Children from about five up want a creature that does something startling. We need a remote-control toy spider that runs across the floor, then straight up a window, a tiled wall or a gloss-painted door. It should look and feel like a furry black spider, with eight long legs that wriggle as it travels and red eyes that glow. The child steers it, turning on the spot if need be, and it should stay where it is stopped. The body must fit a small hand. It will fall off walls, be picked up by a leg and be pushed along by force.

The handset is a separate product that sends at 2.4 GHz. The toy charges from an ordinary 5 V lead with a micro-USB plug. It is used indoors, in dry rooms with some dust.

| Need | Target or limit |
|---|---|
| Yearly volume | 100,000 |
| Width of the body | 70 mm at most |
| Overall size, legs moving | 190 x 170 x 55 mm at most |
| Mass | 80 g at most |
| Speed up a wall | 0.2 m/s at least |
| Running time on a wall | 7 minutes a charge |
| Steps between tiles | passes 0.5 mm |
| Movement of each foot | 8 mm at least, end to end |
| Openings to fast-moving parts | 5 mm at most |
| Fall | 1.5 m to a hard floor, still works |
| Pull on any part a child can grip | 67 N, leaves no sharp end |

**Design reasoning**

**Staying on the wall**

The wall decides everything else. I aim at 60 g, but the pieces add up to nearer 69 g, so I size on 69 g: 0.68 N of weight. Whatever slides on the wall will drag by perhaps 0.3 N, so the toy must push itself up with 1.0 N. On dusty paint I dare count on a friction of only about 0.55, so the driven contacts need 1.0 / 0.55 = 1.8 N of pressure.

Magnets don't hold to glass, and sticky feet die of dust. A propeller that blows the toy against the wall could be 70 mm across at most. For 1.8 N it needs 25 W even as an ideal disc, far too much for a small cell. Suction is cheaper in power: 800 Pa under 34 cm² of belly gives 2.7 N.

The seal comes next. A rigid rim would have to stand 0.5 mm off the wall to pass the tile steps. Round 0.28 m of edge, at 36 m/s and a flow factor of 0.6, that leaks 3.0 l/s. I choose a limp skirt of 0.25 mm coated cloth instead, whose lip trails on the wall and follows it. The fan then has to move about 1.5 l/s, or 1.2 W of air power.

A 28 mm radial impeller at 35,000 rpm has a tip speed of 51 m/s, and I estimate 1,000 Pa with the inlet shut. At 20 mm the pressure would halve and the tyres would need a friction above 0.8. The impeller sits straight on the shaft of an 8.5 x 20 mm coreless motor, which takes 1.5 A. Some 1.9 W of that becomes heat in the can, so three holes in the impeller's disc draw air down between the ribs of the motor's sleeve. The shroud that holds the motor is nylon, for the heat.

**Wheels that drive, legs that act**

Legs that really climb would each have to grip and let go. I hide two wheels under the abdomen and let the legs carry nothing. The wheels stand 42 mm apart and steer by running at different speeds, or one of them backward to turn on the spot. They sit behind the centre of suction, with a skid far forward, and so take about 0.7 of the 2.7 N: 1.9 N. The friction needed is 1.0 / 1.9 = 0.53.

With an 18 mm tyre each wheel needs 0.5 N x 9 mm = 4.5 mN m. A 7 x 14 mm coreless motor gives 0.12 mN m at 17,500 rpm. Three spur stages of 12:34 would make about 2 mN m of that, which is too little. Four stages give 64.4:1 and, at 65 % efficiency, 5.0 mN m at 272 rpm, or 0.256 m/s. Stalled, the motor could put about 22 mN m on the wheel. That is 4.3 N on the last pair of teeth, roughly 35 MPa at module 0.3, against the 60 MPa or so at which acetal yields. The two motors lie end to end across the body, 3.2 mm apart, so both trains fit the width.

The legs could have a motor of their own, but that means another gear train and another driver on the board. Instead, a crank gear on each side meshes one to one with the axle's gear. Its eccentric, with a throw of 0.7 mm, slides a bar fore and aft, and the bar moves four legs by pins 6.6 mm from their pivots. Each leg swings 6.1 degrees each way at 4.5 Hz. The pins lie on alternate sides of the pivots, so neighbours swing against each other. The price is that the legs rest whenever the wheels do. Bar friction of up to 1 N costs 0.7 mN m at its peak and about 0.45 on average. The average makes 4.95 against 5.0, too close on guessed friction to call; any excess, like the peaks, draws on the motor's reserve up to stall and costs speed.

Each leg turns on a 2.7 mm post of the chassis. Posts need no holes through the belly, so they can't leak into the suction chamber. One screwed retainer a side ties four posts together and traps legs and bar. With 0.1 mm of play over a hub 6.65 mm long, a toe can sink about 1.2 mm, so I draw the toes 2.8 mm off the wall.

**Shapes for 100,000 a year**

At this volume the plastic pieces are injection moulded. The shell and chassis are ABS with walls of about 1.1 mm; the shell and the tops of the legs are flocked for the fur. The shell's leg openings are arches in its lower rim. The core closes them on faces that lean 5 degrees, so they need no slides, and they let the fan's air out. One slide forms all the holes for eyes and palps, because they run parallel.

The legs are nylon, round on top and open underneath, with walls of 0.75 to 1.0 mm. ABS would be likelier to snap and leave a stub; slim nylon shanks twist aside. Gears, link bars, wheels and impeller are acetal. The gears between motor and axle, and the crank gears, run greased on bought 1 x 10 mm steel pins. The axles are headed stainless wire and run directly in the ABS of case and cover, at about 20 mm/s. The tyres are silicone.

The gear cases have closed walls, with the chassis beneath them, because the fan blows dust and hair past them.

**Power and wiring**

On a wall the fan takes 1.5 A, the wheels 0.11 A each and the electronics the rest of 1.8 A. Seven minutes use 0.21 Ah, so I take a 250 mAh lithium-polymer cell. A blocked fan would draw 4.5 A. The controller therefore measures the current and holds the fan to 1.9 A. With both wheels stalled at 0.4 A the total is 2.75 A, or 2.85 A from a full cell at 4.2 V. The cell trips at 3 A, and I must still learn how exactly, as an early trip means a fall. Nor does the trip save a drive motor whose wheel is held or wound up with hair: left on, it would turn 0.4 A x 3.7 V = 1.5 W into heat and could soften the ABS round it. So the controller must measure each drive motor's current too, and after one second above 0.25 A rest that motor for ten. The circuit below can't do so yet; it needs a shunt for each motor. A locked motor would then average 0.14 W, less than the 0.19 W that it loses on a climb. The limit lies between the 0.22 A at which a tyre slips at the latest and the 0.32 A that a locked motor still draws from a cell at 3.0 V. A wheel that only drags can stay just under it, with 0.6 W in the motor. The toy can't be released until it has passed a test with locked wheels, and with wheels braked to just under the limit.

The main board stands on edge beside the cell, with a wall between its pins and the cell. Five plugged wire pairs go to the cell, the fan, two drives and the eyes. The eye plug has three ways, so it can't be swapped with a motor's. The eye lead has slack for lifting the shell, and no wire crosses a moving joint.

**Putting it together**

Gearboxes, fan, eyes and board are built first. The fan is screwed to the chassis; then come legs, link bars, retainers and board. The gearboxes drop in from above, and their eccentrics find the flared mouths of the bars' forks. The cell follows on foam tape, then the plugs. The shell goes on with four screws from below; its ribs hold down the cell, the board and the fan motor. The skirt is stuck on last and lies over those screws, so opening the toy costs a new skirt. I accept that for a smooth seal.

**Against the brief**

- Body width: met, 62 mm.
- Overall size: met, about 170 x 152 x 46 mm with the legs at the ends of their swing.
- Mass: met, 69 g by adding up the pieces.
- Speed: to be tested at 3.7 V, and missed with a nearly empty cell. I work out about 0.25 m/s at 3.7 V, but at 3.0 V the motors turn some 4,200 rpm slower, which leaves 0.195 m/s, just short. They must be wound a little faster.
- Seven minutes: to be tested. The sum leaves 16 % of the rated charge, but a small cell gives less than its rating at 1.8 A.
- Grip: to be tested with a full cell, and missed with one below about 3.6 V. The fan's pressure is an estimate, and dusty paint may give less than 0.53. Once the fan slows by 2 %, the friction needed passes 0.55, so it needs a stronger motor.
- Staying put: to be tested. There is no brake, only gear friction and shorted motor leads, and a flat cell means a fall.
- Steps of 0.5 mm: to be tested. The wheel aprons clear the wall by 1.0 mm, the switch by 1.5 mm and a sagging toe by 1.6 mm; the skids have ramped ends.
- Foot movement: met. The shortest leg moves 13 mm, and still 10 mm with all play lost.
- Openings: met. The grille's slots are 3.1 mm wide and the fan's outlet is 4.1 mm high.
- Fall: to be tested.
- Pull of 67 N: to be tested. I expect a leg to end up bent; shanks this slim can't take it unharmed. Its 2.7 mm post must still be worked out for this load.
- Pushing by force: not shown. There is no clutch, and 2.4 N at a tyre loads the teeth like a stalled motor. The shock must be worked out, and a slipping clutch added if they can't bear it.
- Charging and handset: to be tested. The main board is planned with a micro-USB charger and a 2.4 GHz radio.
- Volume: met; every process chosen suits 100,000 a year.
- Rooms with some dust: missed. The fan draws dust and hair in unfiltered, and the model below has no filter. A nylon mesh that is 60 % open, laid under the grille, would cost some 55 Pa even when clean, as 1.5 l/s passes the grille's 1.6 cm² at about 9.5 m/s. The friction needed would rise from 0.53 to 0.57, past the 0.55 that I count on, and fluff would cost more. Still to be worked out are a filter with more area or a stronger fan, and how the filter is cleaned.

The other weak spots are the axles' plain ABS bearings, which need a wear test, and the fan motor's temperature, which I estimate at 35 K over the room.

design.py (build123d, millimetres) builds the pieces and their assembly, and ends with product, the parts list, where each made piece names the folder of its shop programs. Its other words: bodies: what moves as one, the first standing still; joins: how the copies of a body hold; joints: a tree, each at 0 in the pose drawn; loops: pins that close a linkage; couples: gears, screws, belts and cables; rolls: how it runs on the floor; cables: drawn only; order: each copy with the way it comes from, and how far; show: about six seconds of the product at work; along: threaded on before the wire is fixed; yearly: how many are made in a year; spec: the ratings, loads, sizes and flows of such a product; drives: what moves each axis. Part 1 of 2:

FILE: design.py
"""Remote-control wall-climbing toy spider. +x is its right side, +y its front, z = 0 the surface that it runs on."""
import functools
from bisect import bisect
from math import acos, atan2, copysign, cos, degrees, hypot, pi, radians, sin, sqrt, tan

from build123d import *

UP = (Align.CENTER, Align.CENTER, Align.MIN)
SIDES = (1, -1)  # right, left
DRAFT, FINE_DRAFT = 1.0, 0.55

# ---- Body: two domes on a flat belly
BELLY, RIM = 2.3, 3.4
BAND_INSETS = (0.5, 1.0)  # the chassis's edge stands back from the shell's rim and leans in, so that the skirt's rim can rise past it
APRON_Y, APRON_Z, APRON_T = (-37.5, -13), 1.0, 1.1  # beside the wheels, where the skirt runs inboard, the edge comes down further
WALL, LIP_T, LIP_H = 1.05, 1.1, 1.2
# half of the rim, starting at its hidden end; y of the crown; height; fullness upward and outward
ABDOMEN = ([(0, 3), (12.5, 0.5), (22.3, -7), (28, -17.5), (30.8, -30), (29.8, -42), (23.2, -53), (13, -61.6), (0, -66.3)], -32.5, 37.7, 2.2, 2.6)
HEAD = ([(0, -20.5), (11.5, -17.3), (19.4, -9), (22.6, 1), (23, 10), (22.3, 19.5), (19, 29.5), (11.5, 38), (0, 41.5)], 8, 36.2, 2.6, 1.85)
DOME_LEAN = 0.03
WAIST_R = 0.6  # the foot of the crease between the lobes, under the flock
ROOT_R = 0.45  # where a wall, rib or blade stands on a floor
NOTCH_W, NOTCH_TOP = (7.8, 6.2, 7.0, 7.6, 10.0), 10.8  # the leg openings also let the fan's air out
SHUT_OFF = 5  # the lean of the core's steel where it shuts on the cavity, outside the leg openings
GATE_AT, GATE_RIB_W, GATE_HOLE_D = (27.3, -30), 1.2, 1.9  # the shell is gated at the foot of a rib in its flank; the stub hangs in a hole of the chassis, outside the skirt
EYES = [(4.4, 33.3, 26.1, 3.0), (10.5, 32.3, 23.9, 3.0), (3.0, 36.8, 22.2, 2.4), (8.5, 35.7, 19.9, 2.4)]  # centre and diameter
BROWS, BROW_R = [(4.1, 29.7, 24.4), (9.5, 27.9, 22.7)], 4.0  # the head swells round each upper eye
JAW, JAW_R = (6.4, 35.1, 13.3), 4.5  # and round each palp; that swelling fades into the wall below
EYE_PLATE_Y, EYE_PLATE_T, EYE_BOARD_Z, EYE_BOARD_GAP, EYE_PEG_X, EYE_PEG_D = 24.4, 1.2, 22.5, 2.0, 10.0, 1.4
EYE_BOARD_W, EYE_BOARD_H, LED_X, EYE_PAD, EYE_PAD_PITCH = 24.0, 8.4, 6.0, (5.6, -2.2), 3.6
PALP_X, PALP_Y, PALP_Z, PALP_D, PALP_L = 8.0, 36.0, 13.3, 3.8, 11.7
GLUE_GAP, EYE_GAP = 0.1, 0.2  # on the diameter of a palp, and of the eight light pipes, which must all enter at once

# ---- Legs, front to rear: root, three knuckles and ankle. They carry nothing, and only wiggle. In a fall their open nylon shanks twist aside and spring back.
LEGS = [
    [(28.1, 12.9, 8), (36.6, 15.2, 36.5), (44.4, 25.5, 41.9), (55.4, 49.5, 35.3), (55, 59.7, 13.4)],
    [(27.4, 2.7, 8), (39.8, 2.9, 34.2), (51.8, 6.8, 42.1), (72.3, 18.1, 36), (75.9, 29.7, 13)],
    [(27.6, -6.9, 8), (42.1, -10.4, 33.1), (55.8, -11.7, 42.8), (72.4, -22.3, 34.9), (79.3, -32.4, 14.6)],
    [(31.2, -16.9, 8), (40, -23.8, 32.4), (47.6, -34.8, 42.3), (57.1, -56.7, 37.1), (55.8, -78.1, 13.4)],
]
SEGMENT_R = [(2.8, 2.4, 2.3, 2.1), (2.4, 2.2, 2.3, 2.1), (2.3, 2.2, 2.2, 2.1), (2.2, 2.0, 2.0, 2.1)]
KNUCKLE_R = [(3.4, 3.2, 3.0, 2.5), (2.8, 3.2, 2.9, 2.5), (2.8, 3.0, 2.9, 2.4), (2.6, 2.8, 2.9, 2.4)]
COLLARS, COLLAR_T = [(1.4, 0.5), (0.6, 0.6), (-0.4, 0.6), (0.2, 0.1)], 1.8  # each segment ends in a collar: how far its middle lies past the joint and above the axis; half its length
UNDERSIDE = (1.8, 1.6, 1.9, 1.5)  # how far each segment's open side lies below its axis
LEG_WALLS, ROOT_FILL = (1.0, 0.85, 0.75, 0.8), 3.0  # thickest where the lever is longest; the root is solid for so far up its axis
FLARE_L, LEG_DRAFT, COLLAR_DRAFT, ROOT_L, ANKLE_L, ANKLE_DROP = 7.0, 1.0, 11, 3.0, 3.0, 1.4
TOE_R, TIP_R, TOE_GAP = 1.7, 1.15, 2.8  # the pivot's play lets a toe sink 1.2 of this gap
PIVOTS, TAIL_L = [(13.4, 12.9), (18.3, 2.7), (12.8, -5.2), (20.6, -13.2)], 6.6
TAILS = [(TAIL_L, 0), (-TAIL_L, 0), (TAIL_L, -0.8), (-TAIL_L, 0)]  # drive pins on alternate sides, so that neighbours swing against each other
LEG_Z, ARM_TOP, ARM_W, HUB_D, NECK_D, POST_D, TAIL_PIN_D = 3.8, 7.8, 3.6, 5.0, 4.3, 2.7, 2.8
STOP_AT, STOP_GAP, STOP_L, STOP_W, STOP_H = 5.3, 1.05, 2.4, 1.5, 1.6  # lugs beside each drive pin clock a leg for fitting, and stop it at 8.5 degrees, before it can meet its neighbour
PLAY, LINK_PLAY = 0.2, 0.1  # running clearance of moulded pieces; and of pivots, drive pins and fork, whose ground cores hold 0.03

# ---- Link bars and retainers. The throw swings each leg 6.1 degrees each way, and 7.7 with all the play
BAR_Z, BAR_T, BAR_THIN, SLOT_LEAD, RETAINER_T = ARM_TOP + PLAY, 2.4, 1.4, 0.5, 1.2
RETAINER_Z = BAR_Z + BAR_T + PLAY
GUIDES = [(13.5, 18.7), (9.6, -9.3)]  # the retainer's screw bosses, along which the bar slides
THROW, ECCENTRIC_D = 0.7, 4.0
FORK_X, FORK_T, PRONG = 12.6, 2.8, 2.3
WAIST_X, WAIST_BEVEL = 20.0, 0.5  # the prongs of the third leg's slot end short of the shell's waist, and are bevelled under its arch

# ---- Wheel drives: 7 x 14 coreless motor and four spur stages of 12:34, 64.4:1 in all, for 270 rpm and 0.26 m/s; gears and axles run in grease
AXLE_Y, AXLE_D, AXLE_X, AXLE_L, AXLE_LEAD, AXLE_COLLAR_D, AXLE_COLLAR_W = -27.5, 1.5, 9.0, 13.2, 0.2, 2.4, 1.3
TYRE_D, TYRE_W, TYRE_GRIP, WHEEL_D, WHEEL_X, BEAD_H, BEAD_W = 18.0, 4.0, 0.4, 14.4, 21.0, 0.5, 1.2
AXLE_Z = TYRE_D / 2
MODULE, PINION_TEETH, WHEEL_TEETH, SHIFT, BACKLASH = 0.3, 12, 34, 0.3, 0.06
STAGE, CRANK_REACH = MODULE * (PINION_TEETH + WHEEL_TEETH) / 2, MODULE * WHEEL_TEETH
TRAIN_ANGLES, CRANK_ANGLE = (115, 160, 52, 11), 38  # from each shaft to the next, from the axle up to the motor; the third wheel's tips clear the first pinion's by 0.6
PINION_W, GEAR_W, GEAR_STEP, GEAR_X, OUTPUT_W, OUTPUT_HUB_D, OUTPUT_HUB_L, ECCENTRIC_W, MOTOR_PINION_W = 1.9, 1.2, 1.6, 10.8, 1.4, 2.4, 2.2, 3.1, 1.5
PIN_D, PIN_L, PIN_X, END_PLAY = 1.0, 10.0, 7.9, 0.15
CASE_BORE, COVER_BORE, GEAR_BORE = 0.99, 1.15, 1.05  # the case places the pins, and the cover only backs their ends and shuts them in; ground core pins hold these small bores to 0.02
GATE_ROOM = 0.8  # over the motor pinion's end, where its gate leaves a stub of up to 0.5
DIMPLE_AT, DIMPLE_D, DIMPLE_DEPTH = 2.7, 1.8, 0.4  # a compound gear's finer gate is sunk, so that its stub passes under the next wheel's teeth and the cover
PIN_BOSS_D, TIP_ROOM = 2.9, 0.45  # the cover's bosses are relieved where the next wheel's tips pass
PRESS, CRUSH, CAP_T = 0.08, 0.2, 0.8  # interference over the knurls of axles and motor shafts, and over the crush ribs of a motor's seat; the floor of a blind bore, on which a shaft's end stops
CASE_X, CASE_WALL, COVER_X, COVER_T = 9.3, 1.1, 17.4, 1.0
CASE_OUTLINE = [(-6.7, -5.6, 0), (-6.7, 0.4, 0), (-8.3, 1.8, 0), (-16.2, 1.8, 6), (-16.2, 16.8, 4), (-7.5, 21.1, 8), (4.7, 20.4, 5), (15, 13.6, 5), (15, 3.1, 0),
                (12.9, 3.1, 0), (11, 0.2, 0), (11, -5.6, 0)]  # forward and up from the axle, corner radius
CASE_SCREWS, CASE_DOWELS, DOWEL_D = [(10.6, 14), (-13.3, 15.3)], [(7.3, 16.5), (-13.2, 2.8)], 1.4
DOWEL_PLAY, DOWEL_SLOT = 0.03, 0.4  # the dowel by the motor places the cover; the far one only clocks it, in a slot that takes up the mouldings' shrinkage
CASE_FOOT, COVER_FOOT, FOOT_Z, FOOT_T, FOOT_W = (5.3, -19.3), (21.5, -40.5), 7.5, 1.2, 4.2
MOTOR_D, MOTOR_L, MOTOR_X, SHAFT_D, MOTOR_SHAFT_L, SLEEVE_WALL = 7.0, 14.0, 15.6, 1.0, 2.6, 1.1

# ---- Suction fan: 8.5 x 20 coreless motor and a radial impeller over a grille in the belly. It draws up to 1.5 l/s under the skirt, round the switch
# and the charging socket and past its own motor, at 800 Pa: 2.7 N on 34 cm2 of belly, four times the weight
FAN_Y, FAN_MOTOR_D, FAN_MOTOR_L, FAN_SHAFT_L = -47.7, 8.5, 20.0, 5.0
IMPELLER_D, INLET_D, BLADES, BLADE_T, BLADE_H, BLADE_SWEEP, IMPELLER_T, IMPELLER_TOP = 28.0, 17.0, 9, 0.9, 3.3, 32, 1.0, 8.2  # at speed the blades cup the disc toward the shroud, so it has room above
SHROUD_Z, SHROUD_T, SHROUD_D, SHROUD_SLEEVE_H, FAN_POST_R, FAN_POST_ANGLES = 9.0, 0.8, 31.0, 14.0, 17.4, (90, 202, 338)
# Holes in the impeller's disc draw 0.2 l/s down the motor's can at 12 m/s, between the sleeve's ribs; the can's 1.9 W then warm it by some 35 K
SLEEVE_BORE, SLEEVE_RIBS, SLEEVE_RIB_R, BLEED_HOLES, BLEED_D, BLEED_AT = 10.2, 6, 0.85, 3, 2.0, 3.9

# ---- Skirt: a limp lip of coated nylon cloth that trails on the wall and follows it by a millimetre either way. It runs inboard of the wheels; but for its rim
SKIRT_T = 0.25  # its coating keeps the cut edges from fraying
SKIRT_PATH = [(0, -67.5, 17), (18.8, -59.4, 44), (35.8, -34.7, 7.7), (18.4, -34.7, 1.5), (18.4, -12, 30), (22.9, 2, 30), (22.4, 22.1, 35), (13.3, 40.2, 21), (0, 41.3, 13)]  # half of its outer edge, with corner radii
SKIRT_SECTION = [(0, 1.6), (1.1, 0), (1.6, 0), (4.6, BELLY - SKIRT_T), (7.5, BELLY - SKIRT_T)]  # its underside, inward from that edge: turned-up rim, sole, lip, and the flange that is stuck to the belly
SKIDS, SKID_L, SKID_W = [(26, 0.05), (-51.5, 0.9)], 11.0, 1.2  # y and z of two rockers, which ride over a step of 0.8 between tiles. It runs on the tyres and the front one

# ---- Electrics
CELL_T, CELL_L, CELL_H, CELL_X, CELL_Y, TAPE_T, POCKET_H = 5.0, 32.0, 20.0, -3.2, 1.5, 1.0, 7.0  # 502030 cell with its protection board
CELL_TOP = RIM + TAPE_T + CELL_H
GUARD_TOP, POCKET_T, CELL_RIBS, PAD_SQUEEZE = 19.0, 1.3, (-4, 9), 0.3  # a wall parts the cell from the board's pins, and the shell's ribs hold it down through a pad
BOARD_X, BOARD_T = 3.7, 0.8  # the main board stands on edge; its outline and places are (y, z)
SOCKET_TOP, SOCKET_WALL, PLUG_IN, PLUG_OUT = 22.0, 0.5, 3.2, 1.6
BOARD_OUTLINE = [(-14, RIM, 0), (27, RIM, 0), (27, 15, 1), (19.5, 15, 1), (19.5, SOCKET_TOP, 1), (-14, SOCKET_TOP, 1)]
BOARD_SCREW, SWITCH_Y, USB_Y, CHARGE_LED_Y = (24, 12), 0.0, 11.5, 19.0
SWITCH_L, SWITCH_H, SWITCH_T, KNOB, KNOB_L, SWITCH_TRAVEL = 8.6, 4.4, 4.2, 2.0, 2.0, 2.0  # SK12D07VG2 slide switch, whose short knob clears what the skids ride over
PH = (5.9, 7.6, 4.8, 2.0)  # JST PH side-entry socket: width, length, height, and the distance of its two leads
EH = (7.5, 8.2, 4.2, 2.5)  # JST EH side-entry socket
PICO = (4.25, 5.5, 3.5, 1.25)  # Molex PicoBlade side-entry socket
PICO_3 = (5.5, 5.5, 3.5, 2.5)  # the same with three ways, the middle one empty, so that the eyes' lead and a motor's can't be swapped
SOCKETS = {"left motor": (-11.0, PICO), "right motor": (-5.6, PICO), "fan": (0.7, PH), "cell": (8.5, EH), "eyes": (16.1, PICO_3)}

# ---- Self-tapping screws, 1.7 x 5
SCREW_D, SCREW_L, HEAD_D, PILOT_D, CLEAR_D, BOSS_D, PILOT_DEPTH = 1.7, 5.0, 3.2, 1.35, 1.9, 3.6, 4.5
SHELL_SCREWS, TOWER_TOP, TOWER_D, TOWER_BORE = [(15.7, 26.3), (21.9, -46.6)], 7.0, 5.7, 3.7


def polar(r, angle, about=(0, 0)):
    return about[0] + r * cos(radians(angle)), about[1] + r * sin(radians(angle))


def both(points):
    """The points and their twins on the left."""
    return [(side * p[0], *p[1:]) for side in SIDES for p in points]


# Shafts of a gearbox, forward and up from the axle: axle, third, second and first gear, motor
SHAFTS = [(0, 0)]
for angle in TRAIN_ANGLES:
    SHAFTS.append(polar(STAGE, angle, SHAFTS[-1]))
CRANK = polar(CRANK_REACH, CRANK_ANGLE)
MOTOR_Y, MOTOR_Z, MOTOR_BACK = AXLE_Y + SHAFTS[4][0], AXLE_Z + SHAFTS[4][1], MOTOR_X - MOTOR_L
CRANK_Y, CRANK_Z = AXLE_Y + CRANK[0], AXLE_Z + CRANK[1]
AXLE_COLLAR_X = GEAR_X + 0.1 + OUTPUT_HUB_L
FAN_MOTOR_Z = SHROUD_Z + SHROUD_T
GEAR_LEVELS = [GEAR_X + k * GEAR_STEP for k in range(3)]
FAN_POSTS = [polar(FAN_POST_R, angle) for angle in FAN_POST_ANGLES]


# ---------------------------------------------------------------- shared features
def boss(places, d, z0, z1, mode=Mode.ADD, taper=DRAFT):
    """Round bosses of diameter d at z1, which widen by their draft toward z0."""
    root = d / 2 + abs(z1 - z0) * tan(radians(taper))
    with Locations(*[(x, y, min(z0, z1)) for x, y in places]):
        Cone(*((root, d / 2) if z1 > z0 else (d / 2, root)), abs(z1 - z0), align=UP, mode=mode)


def bore(places, d, mouth, end, lead=0.2):
    """Straight holes from the height mouth to the height end, with a lead-in."""
    way = 1 if end > mouth else -1
    with Locations(*[Plane((x, y, mouth), z_dir=(0, 0, way)) for x, y in places]):
        Cylinder(d / 2, abs(end - mouth), align=UP, mode=Mode.SUBTRACT)
        if lead:
            Cone(d / 2 + lead, d / 2, lead, align=UP, mode=Mode.SUBTRACT)


def pilot(places, mouth, way=-1):
    """Cored holes for self-tapping screws, with a lead-in and 0.6 degrees of draft."""
    taper = PILOT_DEPTH / 2 * tan(radians(0.6))
    with Locations(*[Plane((x, y, mouth), z_dir=(0, 0, way)) for x, y in places]):
        Cone(PILOT_D / 2 + taper, PILOT_D / 2 - taper, PILOT_DEPTH, align=UP, mode=Mode.SUBTRACT)
        Cone(PILOT_D / 2 + 0.2, PILOT_D / 2, 0.2, align=UP, mode=Mode.SUBTRACT)


def motor_seat(place, d, z0, z1, top):
    """A straight band from z0 to z1 whose six crush ribs grip a motor's can, and a drafted guide above it."""
    with BuildSketch(Plane.XY.offset(z0)) as band, Locations(place):
        Circle(d / 2 + 0.05)
        with PolarLocations((d - CRUSH) / 2 + 0.4, 6):
            Circle(0.4, mode=Mode.SUBTRACT)
    extrude(band.sketch, z1 - z0, mode=Mode.SUBTRACT)
    with Locations((*place, z1)):
        Cone(d / 2 + 0.06, d / 2 + 0.06 + (top - z1) * tan(radians(DRAFT)), top - z1, align=UP, mode=Mode.SUBTRACT)


def rounded_outline(corners, z=0.0):
    """A sketch through corners (x, y, radius), at height z."""
    with BuildSketch(Plane.XY.offset(z)) as sketch:
        Polygon(*[c[:2] for c in corners], align=None)
        for x, y, radius in corners:
            if radius:
                fillet(sketch.vertices().sort_by_distance((x, y, 0))[0], radius)
    return sketch.sketch


def block(x0, x1, y0, y1, z0, z1, taper=DRAFT, mode=Mode.ADD):
    """A rib or pad that rises, or hangs, from z0 to z1 with draft."""
    with BuildSketch(Plane.XY.offset(z0)) as foot, Locations(((x0 + x1) / 2, (y0 + y1) / 2)):
        Rectangle(abs(x1 - x0), abs(y1 - y0))
    extrude(foot.sketch, z1 - z0, taper=taper, mode=mode)


def roots(part, z):
    """The edges round all that stands on, or hangs from, the largest face at height z."""
    floor = part.faces().filter_by(Plane.XY).filter_by_position(Axis.Z, z - 0.01, z + 0.01).sort_by(SortBy.AREA)[-1]
    return ShapeList(edge for wire in floor.inner_wires() for edge in wire.edges())


def mirrored(shape, plane):
    with BuildPart() as part:
        mirror(shape, about=plane)
    return part.part


# ---------------------------------------------------------------- shell
def ring(lobe, z, size=1.0, inset=0.0):
    """A lobe's rim at height z, shrunk toward its crown."""
    half, crown = lobe[:2]
    points = [Vector(x, y - crown) for x, y in half + [(-x, y) for x, y in half[-2:0:-1]]]
    inward = [(after - before).cross(Vector(0, 0, copysign(1, points[0].Y))).normalized() for before, after in zip(points[-1:] + points, points[1:] + points[:1])]
    with BuildSketch(Plane.XY.offset(z)) as sketch:
        with BuildLine():
            add(Edge.make_spline([p * size + way * inset + Vector(0, crown) for p, way in zip(points, inward)], periodic=True, parameters=list(range(len(points) + 1))))
        make_face()
    return sketch.sketch


def dome(lobe, wall=0.0):
    """A lobe from the rim to its crown, or with wall the room in it."""
    half, crown, top, upward, outward = lobe
    radius, height = sum(hypot(x, y - crown) for x, y in half) / len(half), top - RIM
    fine = [(radius * (1 - h ** upward) ** (1 / outward) * (1 - DOME_LEAN * h), height * h) for h in (sin(k * pi / 4000) for k in range(2000))]
    rows, last = [], (2 * radius, 0)
    for (r, z), (r1, z1) in zip(fine, fine[1:]):
        if hypot(r - last[0], z - last[1]) > 3.5 and r > 4 or r > 2 >= r1:
            slope, last = atan2(z1 - z, r - r1), (r, z)
            rows.append(ring(lobe, RIM + z - wall * (cos(slope) if z else 1), r / radius, wall * sin(slope)))
    with BuildPart() as part:
        loft(rows)
    return part.part


def footprint(z, inset=0.0):
    """The outline of both lobes."""
    lobes = [ring(lobe, 0, inset=inset) for lobe in (ABDOMEN, HEAD)]
    with BuildSketch(Plane.XY.offset(z)) as sketch:
        add(lobes[0])
        add(lobes[1])
    return sketch.sketch


@functools.cache
def shell_outside():
    lobes = dome(ABDOMEN), dome(HEAD)
    with BuildPart() as jaws:
        x, y, z = JAW
        with BuildSketch(Plane.YZ.offset(x)):
            with BuildLine():
                Polyline((y, z + JAW_R), (y, RIM + 0.5), (y - JAW_R - 0.1, RIM + 0.5), (y - JAW_R, z))
                RadiusArc((y - JAW_R, z), (y, z + JAW_R), JAW_R)
            make_face()
        revolve(axis=Axis((x, y, 0), (0, 0, 1)))
        mirror(about=Plane.YZ)
    with BuildPart() as part:
        add(lobes[0])
        add(lobes[1])
        fillet(part.edges(Select.NEW).filter_by(lambda edge: edge.center().Z > RIM + 1), WAIST_R)
        with Locations(*both(BROWS)):
            Sphere(BROW_R, rotation=(0, 0, -90))
        add(jaws.part)
    return part.part


@functools.cache
def shell_room():
    """The shell's hollow, less the four screw bosses, the ribs that tie them to the wall, two stops, the cell's saddle and the gate's rib."""
    lobes = dome(ABDOMEN, WALL), dome(HEAD, WALL)
    with BuildPart() as posts:
        for x, y in both(SHELL_SCREWS):
            crown = (HEAD if y > 0 else ABDOMEN)[1]
            boss([(x, y)], BOSS_D, 30, TOWER_TOP)
            with BuildSketch(Plane.XY.offset(TOWER_TOP + 0.5)) as rib, Locations(Location((x, y), degrees(atan2(y - crown, x)))):
                Rectangle(9, 0.9, align=(Align.MIN, Align.CENTER))
            extrude(rib.sketch, 20, taper=-0.5)
        pilot(both(SHELL_SCREWS), TOWER_TOP, 1)
        # one stop holds the main board's rear end down against the charging plug, the other keeps the fan motor in its seat
        block(BOARD_X - 1.5, BOARD_X + BOARD_T + 0.2, BOARD_OUTLINE[0][0] + 1.9, BOARD_OUTLINE[0][0] + 3.1, 33, SOCKET_TOP + 0.3, 0.6)
        block(-2, 2, FAN_Y - 2.1, FAN_Y - 1, 35, FAN_MOTOR_Z + FAN_MOTOR_L + 0.3, 0.6)
        # the saddle presses on the cell's upper pad, and two fingers keep the cell upright
        pad, flank = CELL_TOP + TAPE_T - PAD_SQUEEZE, CELL_X - CELL_T / 2 - PLAY
        block(CELL_X - 0.7, CELL_X + 0.7, *CELL_RIBS, 36, pad, FINE_DRAFT)
        for y in CELL_RIBS:
            block(flank - 1, CELL_X + CELL_T / 2, y - 0.7, y + 0.7, 36, pad, FINE_DRAFT)
            block(flank - 1.6, flank, y - 0.8, y + 0.8, 36, CELL_TOP - 3, FINE_DRAFT)
        x, y = GATE_AT
        block(x - GATE_RIB_W / 2, x + 5, y - GATE_RIB_W / 2, y + GATE_RIB_W / 2, RIM, 23, -FINE_DRAFT)
    with BuildPart() as part:
        add(lobes[0])
        add(lobes[1])
        add(posts.part, mode=Mode.SUBTRACT)
    return part.part


@functools.cache
def leg_openings():
    """An arch in the rim over each leg's arm. A fifth joins the rear two, where the rim between them would be a sliver."""
    arms = [(*pivot, *leg[0][:2]) for pivot, leg in zip(PIVOTS, LEGS)]
    arms.append([(a + b) / 2 for a, b in zip(*arms[2:])])
    with BuildPart() as part:
        for (x, y, root_x, root_y), width in zip(arms, NOTCH_W):
            way = Vector(root_x - x, root_y - y).normalized()
            mouth = Plane(Vector(root_x, root_y, RIM - 1), x_dir=Vector(0, 0, 1).cross(way), z_dir=way)
            with BuildSketch(mouth) as arch:
                Trapezoid(width + 0.4, NOTCH_TOP - RIM + 1, 87, align=(Align.CENTER, Align.MIN))
                fillet(arch.vertices().group_by(Axis.Y)[-1], 2)
            with BuildPart():
                extrude(arch.sketch, -11)
                split(bisect_by=Plane(mouth.origin, z_dir=(way.X, way.Y, tan(radians(SHUT_OFF)))), keep=Keep.BOTTOM)
        mirror(about=Plane.YZ)
    return part.part


def face_holes(length=20):
    """The holes for the eyes and palps, which all run along y."""
    with BuildPart() as part:
        with BuildSketch(Plane.XZ.offset(-26)):
            for x, _, z, d in both(EYES):
                with Locations((x, z)):
                    Circle((d + EYE_GAP) / 2)
            with Locations(*both([(PALP_X, PALP_Z)])):
                Circle((PALP_D + GLUE_GAP) / 2)
        extrude(amount=-length)
    return part.part


def make_shell():
    outside, room, openings, holes = shell_outside(), shell_room(), leg_openings(), face_holes()
    with BuildPart() as part:
        add(outside)
        add(room, mode=Mode.SUBTRACT)
        add(openings, mode=Mode.SUBTRACT)
        add(holes, mode=Mode.SUBTRACT)
    return part.part


def make_eye_carrier():
    """Eight light pipes on one plate. z runs forward from the plate's back; y is up from the LED board's middle."""
    eyes = [(-x, z - EYE_BOARD_Z, y - EYE_PLATE_Y, d) for x, y, z, d in both(EYES)]
    plate = rounded_outline([(-11.2, -4.6, 2), (11.2, -4.6, 2), (13, 2.7, 2), (5, 5.8, 3), (-5, 5.8, 3), (-13, 2.7, 2)])
    pegs = both([(EYE_PEG_X, 0)])
    with BuildPart() as part:
        extrude(plate, EYE_PLATE_T)
        for x, y, reach, d in eyes:
            with BuildSketch(Plane.XZ.offset(-y)) as pipe:
                with BuildLine():
                    Polyline((x, reach + d / 2), (x, EYE_PLATE_T), (x + d / 2 + 0.03, EYE_PLATE_T), (x + d / 2 - 0.06, reach))
                    RadiusArc((x, reach + d / 2), (x + d / 2 - 0.06, reach), d / 2)
                make_face()
            revolve(pipe.sketch, Axis((x, y, 0), (0, 0, 1)))
        boss([(0, 0)], BOSS_D - 0.2, EYE_PLATE_T, PILOT_DEPTH - EYE_BOARD_GAP + 1)
        boss([(0, 0)], BOSS_D, 0, -EYE_BOARD_GAP)
        boss(pegs, 2.6, 0, -EYE_BOARD_GAP)
        boss(pegs, EYE_PEG_D, -EYE_BOARD_GAP, -EYE_BOARD_GAP - BOARD_T - 0.4)
        pilot([(0, 0)], -EYE_BOARD_GAP, 1)
    return part.part


def make_palp():
    """A two-jointed feeler along y; its flange lies inside the shell, so a child can't pull it out."""
    r = PALP_D / 2
    with BuildPart() as part:
        with BuildSketch():
            with BuildLine():
                Polyline((0, PALP_L), (0, -1), (r + 0.6, -1), (r + 0.6, 0), (r, 0), (r, 4.6))
                ThreePointArc((r, 4.6), (r - 0.13, 5.2), (r - 0.5, 5.7))
                ThreePointArc((r - 0.5, 5.7), (r - 0.4, 7.6), (r - 0.1, PALP_L - 2.1))
                ThreePointArc((r - 0.1, PALP_L - 2.1), (r - 0.5, PALP_L - 0.65), (0, PALP_L))
            make_face()
        revolve(axis=Axis.Y)
    return part.part


# ---------------------------------------------------------------- legs, each about its pivot
def leg_nodes(n):
    return [Vector(x - PIVOTS[n][0], y - PIVOTS[n][1], z) for x, y, z in LEGS[n]]


def heading(a, b):
    return Vector(b.X - a.X, b.Y - a.Y).normalized()


def upright(at, way):
    """The upright plane across a leg: its y is the height over the running surface."""
    return Plane((at.X, at.Y, 0), x_dir=Vector(0, 0, 1).cross(way), z_dir=way)


def arch(plane, half, spring, crown, depth):
    """A round-topped section, with flanks that spread by their draft."""
    spread = half + depth * tan(radians(LEG_DRAFT))
    with BuildSketch(plane) as sketch:
        with BuildLine():
            points = [Vector(half * cos(radians(a)), spring + (crown - spring) * sin(radians(a))) for a in range(0, 181, 30)]
            ways = [Vector(-0.03, way) * (crown - spring) * pi / 6 for way in (1, -1)]
            add(Edge.make_spline(points, ways, parameters=list(range(7)), scale=False))
            Polyline((-half, spring), (-spread, spring - depth), (spread, spring - depth), (half, spring))
        make_face()
    return sketch.sketch


def segment(a, b, r, knuckle, collar, wall=0.0, step=1.2):
    """One segment of a leg: a shank of radius r that flares into a collar at b, or with wall the hollow in it. Its sections stand upright, so it draws from the mould."""
    way, run, length = heading(a, b), hypot(b.X - a.X, b.Y - a.Y), (b - a).length + collar[0]
    along, up = run / (b - a).length, (b.Z - a.Z) / (b - a).length
    beads = []  # the shank is the envelope of balls, which grow, rise and flatten toward the collar
    for t in (length * k / 200 for k in range(201)):
        near = max(0, 1 - (length - t) / FLARE_L)
        wide, thick, lift = r - wall + (knuckle - r) * near ** 2.5, r - wall + (COLLAR_T - r) * near, collar[1] * near ** 2.5
        reach = hypot(thick * along, wide * up)
        beads.append((t * along - lift * up, a.Z + t * up + lift * along, reach, wide, wide * thick / reach, (thick ** 2 - wide ** 2) * along * up / reach ** 2))
    first, last = -0.95 * (r - wall), max(at + 0.96 * reach for at, _, reach, *_ in beads)
    rows = []
    for s in (first + (last - first) * k / 400 for k in range(401)):
        cuts = [(z + lean * (s - at), sqrt(1 - ((s - at) / reach) ** 2), wide, high) for at, z, reach, wide, high, lean in beads if abs(s - at) < reach]
        halves = [(z, f * wide) for z, f, wide, _ in cuts]
        rows.append([s, max(h for _, h in halves), sum(z * h ** 10 for z, h in halves) / sum(h ** 10 for _, h in halves), max(z + f * high for z, f, _, high in cuts)])
    for p, q in zip(rows[-2:99:-1], rows[:100:-1]):  # a steep shank is filled out under its collar, for draft
        p[3] = max(p[3], q[3] - (q[0] - p[0]) / tan(radians(COLLAR_DRAFT)))
    steps = [0]
    for p, q in zip(rows, rows[1:]):
        steps.append(steps[-1] + hypot(q[0] - p[0], 2 * (q[1] - p[1]), 0.7 * (q[2] - p[2]), 0.7 * (q[3] - p[3])))
    count = round(steps[-1] / step)
    sections = []
    for mark in (steps[-1] * k / count for k in range(count + 1)):
        i = min(bisect(steps, mark), 400)
        share = (mark - steps[i - 1]) / (steps[i] - steps[i - 1])
        s, *sizes = (p + (q - p) * share for p, q in zip(rows[i - 1], rows[i]))
        sections.append(arch(upright(a + way * s, way), *sizes, 16 + 4 * abs(up) / along))
    with BuildPart() as part:
        loft(sections)
    return part.part


def bends(n, offsets):
    """Where a line that runs offsets above the four segments turns: (place, heading, widening of the mitre) at each knuckle."""
    nodes, out = leg_nodes(n), []
    slopes = [atan2(b.Z - a.Z, hypot(b.X - a.X, b.Y - a.Y)) for a, b in zip(nodes, nodes[1:])]
    lifts = [offset / cos(slope) for offset, slope in zip(offsets, slopes)]
    for k in (1, 2, 3):
        before, after = heading(*nodes[k - 1:k + 1]), heading(*nodes[k:k + 2])
        s, way = (lifts[k] - lifts[k - 1]) / (tan(slopes[k - 1]) - tan(slopes[k])), (before + after).normalized()
        out.append((nodes[k] + (before if s < 0 else after) * s + Vector(0, 0, lifts[k] + s * tan(slopes[k])), way, 1 / way.dot(before)))
    on = lambda k, s: (nodes[k] + heading(*nodes[k:k + 2]) * s + Vector(0, 0, lifts[k] + s * tan(slopes[k])), heading(*nodes[k:k + 2]), 1)
    reach = lambda z: (z - nodes[3].Z - lifts[3]) / tan(slopes[3])
    return out, on, reach


@functools.cache
def leg_skin(n):
    """The four segments, the arm, which widens into the root's flanks, the hub and the drive pin, before the underside is cut."""
    nodes = leg_nodes(n)
    segments = [segment(nodes[k], nodes[k + 1], SEGMENT_R[n][k], KNUCKLE_R[n][k], COLLARS[k]) for k in range(4)]
    pin = peg(TAIL_PIN_D, BAR_Z + BAR_T - ARM_TOP, 0.5)
    reach, flare = hypot(nodes[0].X, nodes[0].Y), max(TAILS[n][0], 1)
    narrow, wide = ARM_W / 2 + 0.06, SEGMENT_R[n][0] - 0.1
    with BuildPart() as part:
        add(segments)
        with BuildSketch(Plane((0, 0, LEG_Z - 1), x_dir=heading(Vector(), nodes[0]))) as arm:
            Polygon((0, -narrow), (flare, -narrow), (reach, -wide), (reach, wide), (flare, narrow), (0, narrow), align=None)
        extrude(arm.sketch, ARM_TOP - LEG_Z + 1, taper=DRAFT)
        if TAILS[n][0] < 0:
            with BuildSketch(Plane.XY.offset(LEG_Z - 1)) as tail:
                SlotCenterPoint((-TAIL_L / 2, 0), TAILS[n], 2 * narrow)
            extrude(tail.sketch, ARM_TOP - LEG_Z + 1, taper=DRAFT)
        boss([(0, 0)], HUB_D, LEG_Z - 1, ARM_TOP)
        boss([(0, 0)], NECK_D, ARM_TOP, RETAINER_Z - END_PLAY)
        with Locations((*TAILS[n], ARM_TOP)):
            add(pin)
    return part.part


@functools.cache
def leg_underside(n):
    """All that lies under a leg: its flat root, the open side of each segment and the ankle's shoulder."""
    nodes = leg_nodes(n)
    turns, on, reach = bends(n, [-depth for depth in UNDERSIDE])
    level = lambda place, z: (Vector(place[0].X, place[0].Y, z), *place[1:])
    shoulder, way = nodes[4].Z - ANKLE_DROP, heading(*nodes[3:])
    stations = [level(on(0, ROOT_L), LEG_Z - 1), on(0, ROOT_L + 0.6), *turns, on(3, reach(shoulder)),
                level((nodes[4] + way * 5, way, 1), shoulder), level((nodes[4] + way * 7, way, 1), LEG_Z - 1)]
    sections = []
    for at, way, mitre in stations:
        with BuildSketch(upright(at, way)) as section:
            Polygon((-5 * mitre, at.Z), (-(5 + at.Z / 20) * mitre, 0), ((5 + at.Z / 20) * mitre, 0), (5 * mitre, at.Z), align=None)
        sections.append(section.sketch)
    with BuildPart() as part:
        loft(sections, ruled=True)
        with Locations((0, 0, LEG_Z)):
            Box(240, 240, 40, align=(Align.CENTER, Align.CENTER, Align.MAX))
    return part.part


@functools.cache
def leg_channel(n):
    """The hollow that runs under a leg from its root to its ankle, and the bore of its hub, which has the post's taper."""
    nodes = leg_nodes(n)
    nodes[0] += (nodes[1] - nodes[0]).normalized() * ROOT_FILL
    back = nodes[3] - nodes[4]
    nodes[4] += back * (ANKLE_L / hypot(back.X, back.Y))
    swells = [r - 0.15 for r in KNUCKLE_R[n][:3]] + [SEGMENT_R[n][3]]
    hollows = [segment(nodes[k], nodes[k + 1], SEGMENT_R[n][k], swells[k], COLLARS[k], LEG_WALLS[k], 0.7) for k in range(4)]
    top, mouth = RETAINER_Z - END_PLAY, (POST_D + LINK_PLAY) / 2
    with BuildPart() as part:
        add(hollows)
        with BuildSketch(Plane.XZ):
            Polygon((0, LEG_Z - 1), (mouth + 0.3, LEG_Z - 1), (mouth + 0.3, LEG_Z), (mouth, LEG_Z + 0.3), ((post_d(top) + LINK_PLAY) / 2, top), (0, top), align=None)
        revolve(axis=Axis.Z)
    return part.part


def post_d(z):
    """The diameter of a leg's post at that height."""
    return POST_D - 2 * (z - LEG_Z - 0.3) * tan(radians(FINE_DRAFT))


def peg(d, length, lead):
    with BuildPart() as part:
        Cylinder(d / 2, length, align=UP)
        chamfer(part.edges().sort_by(Axis.Z)[-1], lead)
    return part.part


def leg_toe(n):
    nodes = leg_nodes(n)
    toe = nodes[4] + heading(*nodes[3:]) * 0.5
    with BuildPart() as part:
        with BuildSketch(Plane.XZ.offset(-toe.Y)):
            with BuildLine():
                Polyline((toe.X, TOE_GAP), (toe.X, toe.Z - 0.6), (toe.X + TOE_R, toe.Z - 0.6), (toe.X + TIP_R, TOE_GAP + TIP_R))
                RadiusArc((toe.X + TIP_R, TOE_GAP + TIP_R), (toe.X, TOE_GAP), TIP_R)
            make_face()
        revolve(axis=Axis((toe.X, toe.Y, 0), (0, 0, 1)))
    return part.part


@functools.cache
def make_right_leg(n):
    skin, underside, channel, toe = leg_skin(n), leg_underside(n), leg_channel(n), leg_toe(n)
    with BuildPart() as part:
        add(skin)
        add(underside, mode=Mode.SUBTRACT)
        add(channel, mode=Mode.SUBTRACT)
        add(toe)
    return part.part


def make_left_leg(n):
    return mirrored(make_right_leg(n), Plane.YZ)


# ---------------------------------------------------------------- leg drive, right side
def make_right_link_bar():
    """Slides along y between the legs' hubs. A slot with a lead-in takes each leg's pin. The fork rides on the crank's eccentric, and is guided at its own foot:
    by the chassis's rail below, and by a ledge of the gear cover above its wing."""
    pins = [(x + dx, y + dy) for (x, y), (dx, dy) in zip(PIVOTS, TAILS)]
    half, stroke = (ECCENTRIC_D + LINK_PLAY) / 2, 2 * THROW + 0.6
    heel, inner, outer = CRANK_Y - half - PRONG, CASE_X + CASE_WALL + PLAY, COVER_X - PLAY
    plate = rounded_outline([(10.5, 22.6, 2), (16.6, 22.6, 2), (16.6, 17.8, 1), (18.2, 16.1, 1), (21, 16.1, 0.4), (21, 9.7, 0.4), (19, 9.2, 1), (17, 6.5, 1), (17, -0.5, 0), (18.6, -2.7, 1), (WAIST_X, -2.9, 0.4),
                             (WAIST_X, -9.1, 0.4), (18.4, -10, 1), (18.4, -14, 0), (outer, -14.8, 0), (outer, heel, 0.5), (FORK_X, heel, 0), (FORK_X, -17.4, 0), (inner, -17.4, 0.5), (inner, -8, 0),
                             (14, -5, 0), (12.6, -0.6, 1), (10.3, -0.4, 0.4), (10.3, 5.8, 0.4), (12.6, 6.2, 1), (14.6, 10, 0), (14.6, 14, 0), (10.5, 16.6, 0)], BAR_Z)
    with BuildPart() as part:
        extrude(plate, BAR_T, dir=(0, 0, 1))
        # the nose, the wing and the shutter under the crank gear are thin
        with BuildSketch(Plane.XY.offset(BAR_Z + BAR_THIN)):
            Polygon((5, 14), (15, 14), (15, 17), (25, 17), (25, 25), (5, 25), align=None)
            Polygon((5, -25), (25, -25), (25, -19), (FORK_X + FORK_T, -19), (FORK_X + FORK_T, -24.5), (FORK_X, -24.5), (FORK_X, -15.6), (5, -15.6), align=None)
        extrude(amount=BAR_T, mode=Mode.SUBTRACT)
        with BuildSketch(Plane.XZ.offset(-pins[2][1])), Locations((WAIST_X, BAR_Z + BAR_T)):
            Polygon((-WAIST_BEVEL, 0), (WAIST_BEVEL, -2 * WAIST_BEVEL), (WAIST_BEVEL, 0), align=None)
        extrude(amount=4, both=True, mode=Mode.SUBTRACT)
        block(FORK_X, FORK_X + FORK_T, heel, CRANK_Y + half + PRONG, BAR_Z + BAR_T, CRANK_Z + THROW + 1.5, FINE_DRAFT)
        with BuildSketch(Plane.YZ.offset(FORK_X - 1)) as gap, Locations((CRANK_Y, CRANK_Z - THROW - half - 0.3)):
            Polygon((-half + 0.022, 0), (half - 0.022, 0), (half + 0.018, 4.2), (half + 0.6, 5.4), (-half - 0.6, 5.4), (-half - 0.018, 4.2), align=None)
            fillet(gap.vertices().group_by(Axis.Y)[0], 1.8)
        extrude(amount=FORK_T + 2, mode=Mode.SUBTRACT)
        with BuildSketch(Plane.XY.offset(BAR_Z)):
            with Locations(*GUIDES):
                SlotCenterToCenter(stroke, BOSS_D + 0.3, rotation=90)
            with Locations(*PIVOTS):
                SlotCenterToCenter(stroke, NECK_D + 0.6, rotation=90)
        extrude(amount=BAR_T, mode=Mode.SUBTRACT)
        for (x, y), (tail, _), length in zip(pins, TAILS, (2.5, 2.5, 2.5, 0.1)):
            middle = x + (length / 2 - 0.25) * tail / TAIL_L
            for z, flare, height in ((BAR_Z, SLOT_LEAD, SLOT_LEAD), (BAR_Z + SLOT_LEAD, 0, BAR_T - SLOT_LEAD)):
                with BuildSketch(Plane.XY.offset(z)) as slot, Locations((middle, y)):
                    SlotCenterToCenter(length + 0.2, TAIL_PIN_D + LINK_PLAY + 2 * flare)
                extrude(slot.sketch, height, taper=45 if flare else 0, mode=Mode.SUBTRACT)
    return part.part


def make_left_link_bar():
    return mirrored(make_right_link_bar(), Plane.YZ)


def make_right_retainer():
    """Sits on the four legs' posts, ties their tops together, and keeps the legs and the link bar down."""
    outline = rounded_outline([(11.3, 20.9, 2), (15.7, 20.9, 2), (16.3, 12.6, 3), (21, 4, 2.6), (21, 1.4, 2.6), (17, -5.4, 3), (23.3, -11.9, 2.6), (23.3, -15.9, 2.6), (19, -15.9, 1.5), (17.6, -13.3, 1),
                               (7.5, -11.4, 2), (7.5, -8.2, 2), (10.4, -3.4, 2.6), (14, 2.7, 3), (10.6, 12, 2.6)], RETAINER_Z)
    with BuildPart() as part:
        extrude(outline, RETAINER_T, dir=(0, 0, 1))
        bore(PIVOTS, post_d(RETAINER_Z) + LINK_PLAY, RETAINER_Z, RETAINER_Z + RETAINER_T)
        bore(GUIDES, CLEAR_D, RETAINER_Z, RETAINER_Z + RETAINER_T, 0)
    return part.part


def make_left_retainer():
    return mirrored(make_right_retainer(), Plane.YZ)


# ---------------------------------------------------------------- gearbox: x forward and y up from the axle, z outward from the spider's middle
def teeth(count, shift, z):
    """An involute spur outline of 20 degrees at height z, with a tooth on +x."""
    pitch, pressure = MODULE * count / 2, radians(20)
    base, root, tip = pitch * cos(pressure), pitch - MODULE * (1.25 - shift), pitch + MODULE * (1 + shift)
    involute = lambda a: tan(a) - a
    half = lambda r: degrees((MODULE * (pi / 2 + 2 * shift * tan(pressure)) - BACKLASH / 2) / (2 * pitch) + involute(pressure) - involute(acos(min(base / r, 1))))
    radii = (root, (max(root, base) + tip) / 2 - 0.05, tip) if root > base - 0.15 else (base, pitch + 0.04, tip)
    edges = []
    for k in range(count):
        at = lambda r, way, tooth=k: Vector(polar(r, 360 * tooth / count + way * half(r)))
        for way in (-1, 1):
            edges.append(Edge.make_three_point_arc(*[at(r, way) for r in radii]))
            if radii[0] > root:
                edges.append(Edge.make_line(at(root, way), at(base, way)))
        edges += [Edge.make_line(at(tip, -1), at(tip, 1)), Edge.make_line(at(root, 1), at(root, -1, k + 1))]
    with BuildSketch(Plane.XY.offset(z)) as sketch:
        make_face(edges)
    return sketch.sketch


def make_motor_pinion():
    """Its blind bore stops on the shaft's end, which leaves the teeth clear of the can."""
    outline, depth = teeth(PINION_TEETH, SHIFT, 0), MOTOR_SHAFT_L - END_PLAY
    with BuildPart() as part:
        extrude(outline, MOTOR_PINION_W, dir=(0, 0, 1))
        boss([(0, 0)], OUTPUT_HUB_D, MOTOR_PINION_W, depth + CAP_T)
        bore([(0, 0)], SHAFT_D - PRESS, 0, depth, 0.15)
    return part.part


def make_compound_gear():
    pinion, wheel = teeth(PINION_TEETH, SHIFT, 0), teeth(WHEEL_TEETH, -SHIFT, PINION_W)
    with BuildPart() as part:
        extrude(pinion, PINION_W, dir=(0, 0, 1))
        extrude(wheel, GEAR_W, dir=(0, 0, 1))
        bore([(0, 0)], GEAR_BORE, 0, PINION_W + GEAR_W, 0.15)
        boss([(DIMPLE_AT, 0)], DIMPLE_D, PINION_W + GEAR_W, PINION_W + GEAR_W - DIMPLE_DEPTH, Mode.SUBTRACT, 20)
    return part.part


def make_axle_gear():
    """Is pressed on up to the axle's collar."""
    wheel = teeth(WHEEL_TEETH, -SHIFT, 0)
    with BuildPart() as part:
        extrude(wheel, OUTPUT_W, dir=(0, 0, 1))
        boss([(0, 0)], OUTPUT_HUB_D, OUTPUT_W, OUTPUT_HUB_L)
        bore([(0, 0)], AXLE_D - PRESS, OUTPUT_HUB_L, 0, 0.1)
    return part.part


def make_crank_gear():
    wheel = teeth(WHEEL_TEETH, SHIFT, 0)
    with BuildPart() as part:
        extrude(wheel, OUTPUT_W, dir=(0, 0, 1))
        with Locations((THROW, 0, OUTPUT_W)):
            Cylinder(ECCENTRIC_D / 2, ECCENTRIC_W, align=UP)
        chamfer(part.edges().sort_by(Axis.Z)[-1], 0.2)
        bore([(0, 0)], GEAR_BORE, 0, OUTPUT_W + ECCENTRIC_W, 0.15)
    return part.part


def make_wheel():
    """The bead round the rim keeps the tyre on. The blind bore stops on the axle's end."""
    r, w, hub = WHEEL_D / 2, TYRE_W / 2, WHEEL_X - COVER_X - COVER_T - PLAY
    with BuildPart() as part:
        with BuildSketch(Plane.XZ):
            Polygon((0, -hub), (1.8, -hub), (1.9, -0.5), (r - 1.1, -0.5), (r - 1, -w), (r - 0.03, -w), (r, -BEAD_W), (r + BEAD_H, -BEAD_W / 2), (r + BEAD_H, BEAD_W / 2), (r, BEAD_W),
                    (r - 0.03, w), (r - 1, w), (r - 1.1, 0.5), (1.9, 0.5), (1.8, w), (0, w), align=None)
        revolve(axis=Axis.Z)
        bore([(0, 0)], AXLE_D - PRESS, -hub, AXLE_X + AXLE_L - WHEEL_X, 0.3)
    return part.part


def make_tyre():
    """Its bore is 3 % small for the wheel, so that it grips. What the stretch adds to its radius, the suction squashes again."""
    r, w = (WHEEL_D - TYRE_GRIP) / 2, TYRE_W / 2
    with BuildPart() as part:
        with BuildSketch(Plane.XZ) as section:
            Polygon((TYRE_D / 2, -w), (TYRE_D / 2, w), (r, w), (r, BEAD_W), (r + BEAD_H, BEAD_W / 2), (r + BEAD_H, -BEAD_W / 2), (r, -BEAD_W), (r, -w), align=None)
            fillet(section.vertices().group_by(Axis.X)[-1], 0.6)
        revolve(axis=Axis.Z)
    return part.part


def pin(d, length, lead):
    with BuildPart() as part:
        Cylinder(d / 2, length, align=UP)
        chamfer(part.edges().filter_by(GeomType.CIRCLE), lead)
    return part.part


def make_axle():
    """Knurled under the gear and under the wheel, and drawn plain over the knurls' crests"""
    wire = pin(AXLE_D, AXLE_L, AXLE_LEAD)
    with BuildPart() as part:
        add(wire)
        with Locations((0, 0, AXLE_COLLAR_X - AXLE_X)):
            Cylinder(AXLE_COLLAR_D / 2, AXLE_COLLAR_W, align=UP)
    return part.part


def make_gear_pin():
    return pin(PIN_D, PIN_L, 0.1)

def foot(screw, root):
    """A lug that lies on a chassis boss. Its screw slot opens along the pull, so the mould needs no slide."""
    x, y = screw
    way = 1 if x > root else -1
    with BuildSketch(Plane.XY.offset(root)) as lug, Locations((y - AXLE_Y, FOOT_Z + FOOT_T / 2 - AXLE_Z)):
        Rectangle(FOOT_W + 0.1, FOOT_T + 0.04)
    extrude(lug.sketch, x + way * 1.7 - root, taper=0.5)
    with BuildSketch(Plane.XZ.offset(AXLE_Z - FOOT_Z + 0.5)) as slot, Locations((y - AXLE_Y, x)):
        Circle(CLEAR_D / 2)
        Polygon((-CLEAR_D / 2, 0), (CLEAR_D / 2, 0), (CLEAR_D / 2 + 0.1, way * 3), (-CLEAR_D / 2 - 0.1, way * 3), align=None)
    extrude(slot.sketch, -FOOT_T - 1, mode=Mode.SUBTRACT)


def make_right_gear_case():
    """A tray with the motor's sleeve, the pins' bosses and two dowels for the cover. The chassis's floor and sill shut it below, and the link bar fills the one slit
    that is left, so the fan's air has no way through it."""
    outline, floor = rounded_outline(CASE_OUTLINE, CASE_X), CASE_X + CASE_WALL
    gears, motor, dowel = SHAFTS[1:4], SHAFTS[4:], peg(DOWEL_D, COVER_T + 0.9, 0.4)
    open_below = [(CASE_OUTLINE[0][0], -9, 0), *CASE_OUTLINE[1:8], (CASE_OUTLINE[8][0], -9, 0)]
    inside = offset(rounded_outline(open_below, floor), -CASE_WALL, kind=Kind.INTERSECTION)
    with BuildPart() as pocket:
        extrude(inside, COVER_X - floor, dir=(0, 0, 1))
        draft(pocket.faces().filter_by(Plane.XY, reverse=True), Plane.XY.offset(COVER_X), -0.6)
    with BuildPart() as part:
        extrude(outline, COVER_X - CASE_X, dir=(0, 0, 1))
        draft(part.faces().filter_by(Plane.XY, reverse=True), Plane.XY.offset(CASE_X), 0.6)
        add(pocket.part, mode=Mode.SUBTRACT)
        boss(CASE_SCREWS, BOSS_D, floor, COVER_X, taper=FINE_DRAFT)
        boss(CASE_DOWELS, DOWEL_D + 0.8, CASE_X, COVER_X, taper=FINE_DRAFT)
        with Locations(*[(*at, COVER_X) for at in CASE_DOWELS]):
            add(dowel)
        boss(motor, MOTOR_D + 2 * SLEEVE_WALL, floor, floor + 1.8)
        boss(motor, MOTOR_D + 2 * SLEEVE_WALL + 0.1, CASE_X, CASE_X - 2)
        for shaft, level in zip([*gears, CRANK, SHAFTS[0]], [*GEAR_LEVELS, GEAR_X + 0.1, GEAR_X + 0.1]):
            boss([shaft], PIN_BOSS_D if shaft != SHAFTS[0] else BOSS_D, floor, level - END_PLAY)
            if shaft != SHAFTS[0]:
                boss([shaft], PIN_BOSS_D, CASE_X, CASE_X - 2)
                bore([shaft], CASE_BORE, level - END_PLAY, PIN_X, 0.15)
        bore(SHAFTS[:1], AXLE_D + 0.1, GEAR_X, CASE_X, 0.15)
        motor_seat(motor[0], MOTOR_D, CASE_X - 2, CASE_X + 2.5, COVER_X)
        bore(motor, MOTOR_D - CRUSH - 0.1, CASE_X - 2, CASE_X - 1.5, 0.35)
        pilot(CASE_SCREWS, COVER_X)
        foot(CASE_FOOT, CASE_X)
    return part.part


def make_left_gear_case():
    return mirrored(make_right_gear_case(), Plane.XY)


def make_right_gear_cover():
    """Sits on the case's dowels, takes the pins' outer ends, bears the axle beside the wheel, stops the motor and caps its pinion."""
    heel, outside = FOOT_Z - AXLE_Z - 0.6, COVER_X + COVER_T
    outline = rounded_outline([CASE_OUTLINE[0], (CASE_OUTLINE[0][0], heel, 1), (CASE_OUTLINE[3][0], heel, 0.5), *CASE_OUTLINE[4:]], COVER_X)
    faces = [*(level + PINION_W + GEAR_W for level in GEAR_LEVELS), GEAR_X + 0.1 + OUTPUT_W + ECCENTRIC_W]
    cap, wing = MOTOR_X + MOTOR_SHAFT_L + CAP_T + GATE_ROOM, BAR_Z + BAR_THIN + PLAY - AXLE_Z
    near, far = CASE_DOWELS
    with BuildPart() as part:
        extrude(outline, COVER_T, dir=(0, 0, 1))
        for shaft, face in zip([*SHAFTS[1:4], CRANK], faces):
            boss([shaft], PIN_BOSS_D, COVER_X, face + END_PLAY, taper=FINE_DRAFT)
            bore([shaft], COVER_BORE, face + END_PLAY, PIN_X + PIN_L + 0.1)
        for shaft in SHAFTS[2:4]:
            with BuildPart(mode=Mode.SUBTRACT):
                boss([shaft], MODULE * (WHEEL_TEETH + 2 - 2 * SHIFT) + 2 * TIP_ROOM, GEAR_X, COVER_X, taper=FINE_DRAFT)
                boss([shaft], STAGE, GEAR_X, COVER_X, Mode.SUBTRACT)
        axle_face = AXLE_COLLAR_X + AXLE_COLLAR_W + END_PLAY
        boss(SHAFTS[:1], BOSS_D, COVER_X, axle_face)
        bore(SHAFTS[:1], AXLE_D + 0.1, axle_face, outside)
        boss([polar(3.3, -20, SHAFTS[4])], 1.5, COVER_X, MOTOR_X)
        boss(SHAFTS[4:], OUTPUT_HUB_D + 2.6, outside, cap + 0.9)
        bore(SHAFTS[4:], OUTPUT_HUB_D + 0.8, COVER_X, cap, 0)
        block(3.6, 7.2, wing, wing + 1.2, COVER_X, FORK_X + FORK_T + PLAY)  # the ledge over the link bar's wing
        bore([near], DOWEL_D + DOWEL_PLAY, COVER_X, outside)
        for flare, depth in ((0, COVER_T), (0.2, 0.2)):
            with BuildSketch(Plane.XY.offset(COVER_X)) as slot, Locations(far):
                SlotCenterToCenter(DOWEL_SLOT, DOWEL_D + DOWEL_PLAY + 2 * flare, rotation=degrees(atan2(near[1] - far[1], near[0] - far[0])))
            extrude(slot.sketch, depth, taper=45 if flare else 0, mode=Mode.SUBTRACT)
        bore(CASE_SCREWS, CLEAR_D, COVER_X, outside, 0)
        foot(COVER_FOOT, outside)
    return part.part


def make_left_gear_cover():
    return mirrored(make_right_gear_cover(), Plane.XY)


def motor_can(d, length):
    """A coreless motor's can; its shaft comes out at z = 0."""
    with BuildPart() as part:
        with Locations((0, 0, -length)):
            Cylinder(d / 2, length, align=UP)
        chamfer(part.edges().filter_by(GeomType.CIRCLE), 0.2)
        bore([(0, 0)], SHAFT_D + 0.04, 0, 2 - length, 0)
    return part.part


def motor_shaft(length, out):
    shaft = pin(SHAFT_D, length - 2.05 + out, 0.1)
    with BuildPart() as part, Locations((0, 0, 2.05 - length)):
        add(shaft)
    return part.part


def make_drive_motor():
    return motor_can(MOTOR_D, MOTOR_L)


def make_drive_motor_shaft():
    return motor_shaft(MOTOR_L, MOTOR_SHAFT_L)


# ---------------------------------------------------------------- fan, about its own axis
def make_fan_motor():
    return motor_can(FAN_MOTOR_D, FAN_MOTOR_L)


def make_fan_motor_shaft():
    return motor_shaft(FAN_MOTOR_L, FAN_SHAFT_L)


def make_impeller():
    """Backward-curved blades hang from a disc, and run just clear of the chassis floor. The blind bore stops on the shaft's end; the holes round the hub draw the motor's cooling air."""
    under, inner, outer, shaft_end = IMPELLER_TOP - IMPELLER_T, INLET_D / 2 - 1, IMPELLER_D / 2 - 0.7, FAN_MOTOR_Z - FAN_SHAFT_L
    with BuildPart() as blade:
        for z, t in ((under, BLADE_T + 0.1), (under - BLADE_H, BLADE_T - 0.04)):
            with BuildSketch(Plane.XY.offset(z)):
                SlotArc(Edge.make_three_point_arc(polar(inner, 0), polar((inner + outer) / 2, -0.6 * BLADE_SWEEP), polar(outer, -BLADE_SWEEP)), t)
        loft()
    with BuildPart() as part:
        with Locations((0, 0, under)):
            Cylinder(IMPELLER_D / 2 + 1, IMPELLER_T, align=UP)
            Cone(1.3, 1.8, under - shaft_end + CAP_T, align=(Align.CENTER, Align.CENTER, Align.MAX))
        with PolarLocations(0, BLADES):
            add(blade.part)
        fillet(roots(part, under), ROOT_R)
        Cylinder(IMPELLER_D / 2, IMPELLER_TOP + 1, align=UP, mode=Mode.INTERSECT)  # the rounded roots run out at the rim
        bore([(0, 0)], SHAFT_D - PRESS, IMPELLER_TOP, shaft_end)
        bore([polar(BLEED_AT, 360 * (k + 0.5) / BLEED_HOLES) for k in range(BLEED_HOLES)], BLEED_D, IMPELLER_TOP, under, 0)
    return part.part


def make_fan_shroud():
    """Roofs the impeller; the air leaves under the rim. The motor stands on crush ribs that run the sleeve's whole length, and its cooling air passes between them and through the plate."""
    top, mouth = FAN_MOTOR_Z, FAN_MOTOR_Z + SHROUD_SLEEVE_H
    spread = SHROUD_SLEEVE_H * tan(radians(FINE_DRAFT))
    ribs = [polar((FAN_MOTOR_D - CRUSH) / 2 + SLEEVE_RIB_R, 360 * k / SLEEVE_RIBS) for k in range(SLEEVE_RIBS)]
    with BuildPart() as part:
        with BuildSketch(Plane.XY.offset(SHROUD_Z)):
            Circle(SHROUD_D / 2)
            for x, y in FAN_POSTS:
                SlotCenterPoint((0.9 * x, 0.9 * y), (x, y), 4)
        extrude(amount=SHROUD_T)
        boss([(0, 0)], SHROUD_D - 0.15, SHROUD_Z, SHROUD_Z - 1.5)
        boss([(0, 0)], IMPELLER_D + 1, SHROUD_Z - 1.5, SHROUD_Z, Mode.SUBTRACT)
        boss([(0, 0)], SLEEVE_BORE + 1.6, top, mouth, taper=FINE_DRAFT)
        for angle in FAN_POST_ANGLES:
            across = Plane((0, 0, top), x_dir=(*polar(1, angle), 0), z_dir=(*polar(1, angle - 90), 0))
            with BuildSketch(across.offset(-0.4)):
                Polygon((SLEEVE_BORE / 2 + 0.3, 0), (13.5, 0), (SLEEVE_BORE / 2 + 0.3, 3), align=None)
            extrude(amount=0.8)
        boss([(0, 0)], SLEEVE_BORE, mouth, top, Mode.SUBTRACT, FINE_DRAFT)
        boss(ribs, 2 * (SLEEVE_RIB_R - spread), top, mouth, taper=FINE_DRAFT)
        bore([(0, 0)], FAN_MOTOR_D - 0.1, mouth, mouth - 0.6, 0.55)
        with BuildSketch(Plane.XY.offset(SHROUD_Z)):
            Circle(SLEEVE_BORE / 2)
            Circle(FAN_MOTOR_D / 2 - 0.7, mode=Mode.SUBTRACT)
            with PolarLocations(FAN_MOTOR_D / 2, SLEEVE_RIBS):
                Rectangle(3, 2 * SLEEVE_RIB_R + 0.06, mode=Mode.SUBTRACT)
            Circle(2)
        extrude(amount=SHROUD_T, mode=Mode.SUBTRACT)
        bore(FAN_POSTS, CLEAR_D, top, SHROUD_Z, 0)
    return part.part


# ---------------------------------------------------------------- chassis and skirt
def leg_post():
    """A pad for the hub, and the post that passes through the hub and the retainer."""
    top = RETAINER_Z + RETAINER_T + 0.4
    with BuildPart() as part:
        with BuildSketch(Plane.XZ):
            Polygon((0, RIM), (HUB_D / 2, RIM), (HUB_D / 2 - 0.2, LEG_Z), (POST_D / 2 + 0.28, LEG_Z), (POST_D / 2, LEG_Z + 0.3),
                    (post_d(top - 0.4) / 2, top - 0.4), (post_d(top) / 2 - 0.4, top), (0, top), align=None)
        revolve(axis=Axis.Z)
    return part.part


def wheel_aprons():
    """A drafted wall under the belly's edge on each side, with ramped ends."""
    edge, (rear, front) = BAND_INSETS[1] + 0.05, APRON_Y
    outside, inside = ([ring(ABDOMEN, z, inset=inset) for z, inset in zip((BELLY, APRON_Z), insets)] for insets in ((edge, edge + 0.2), (edge + APRON_T + 0.3, edge + APRON_T + 0.1)))
    with BuildPart() as part:
        loft(outside, ruled=True)
        loft(inside, ruled=True, mode=Mode.SUBTRACT)
        with BuildSketch(Plane.YZ):
            Polygon((rear - 1, BELLY + 1), (rear + 2, APRON_Z - 1), (front - 4, APRON_Z - 1), (front + 2, BELLY + 1), align=None)
        extrude(amount=40, both=True, mode=Mode.INTERSECT)
    return part.part
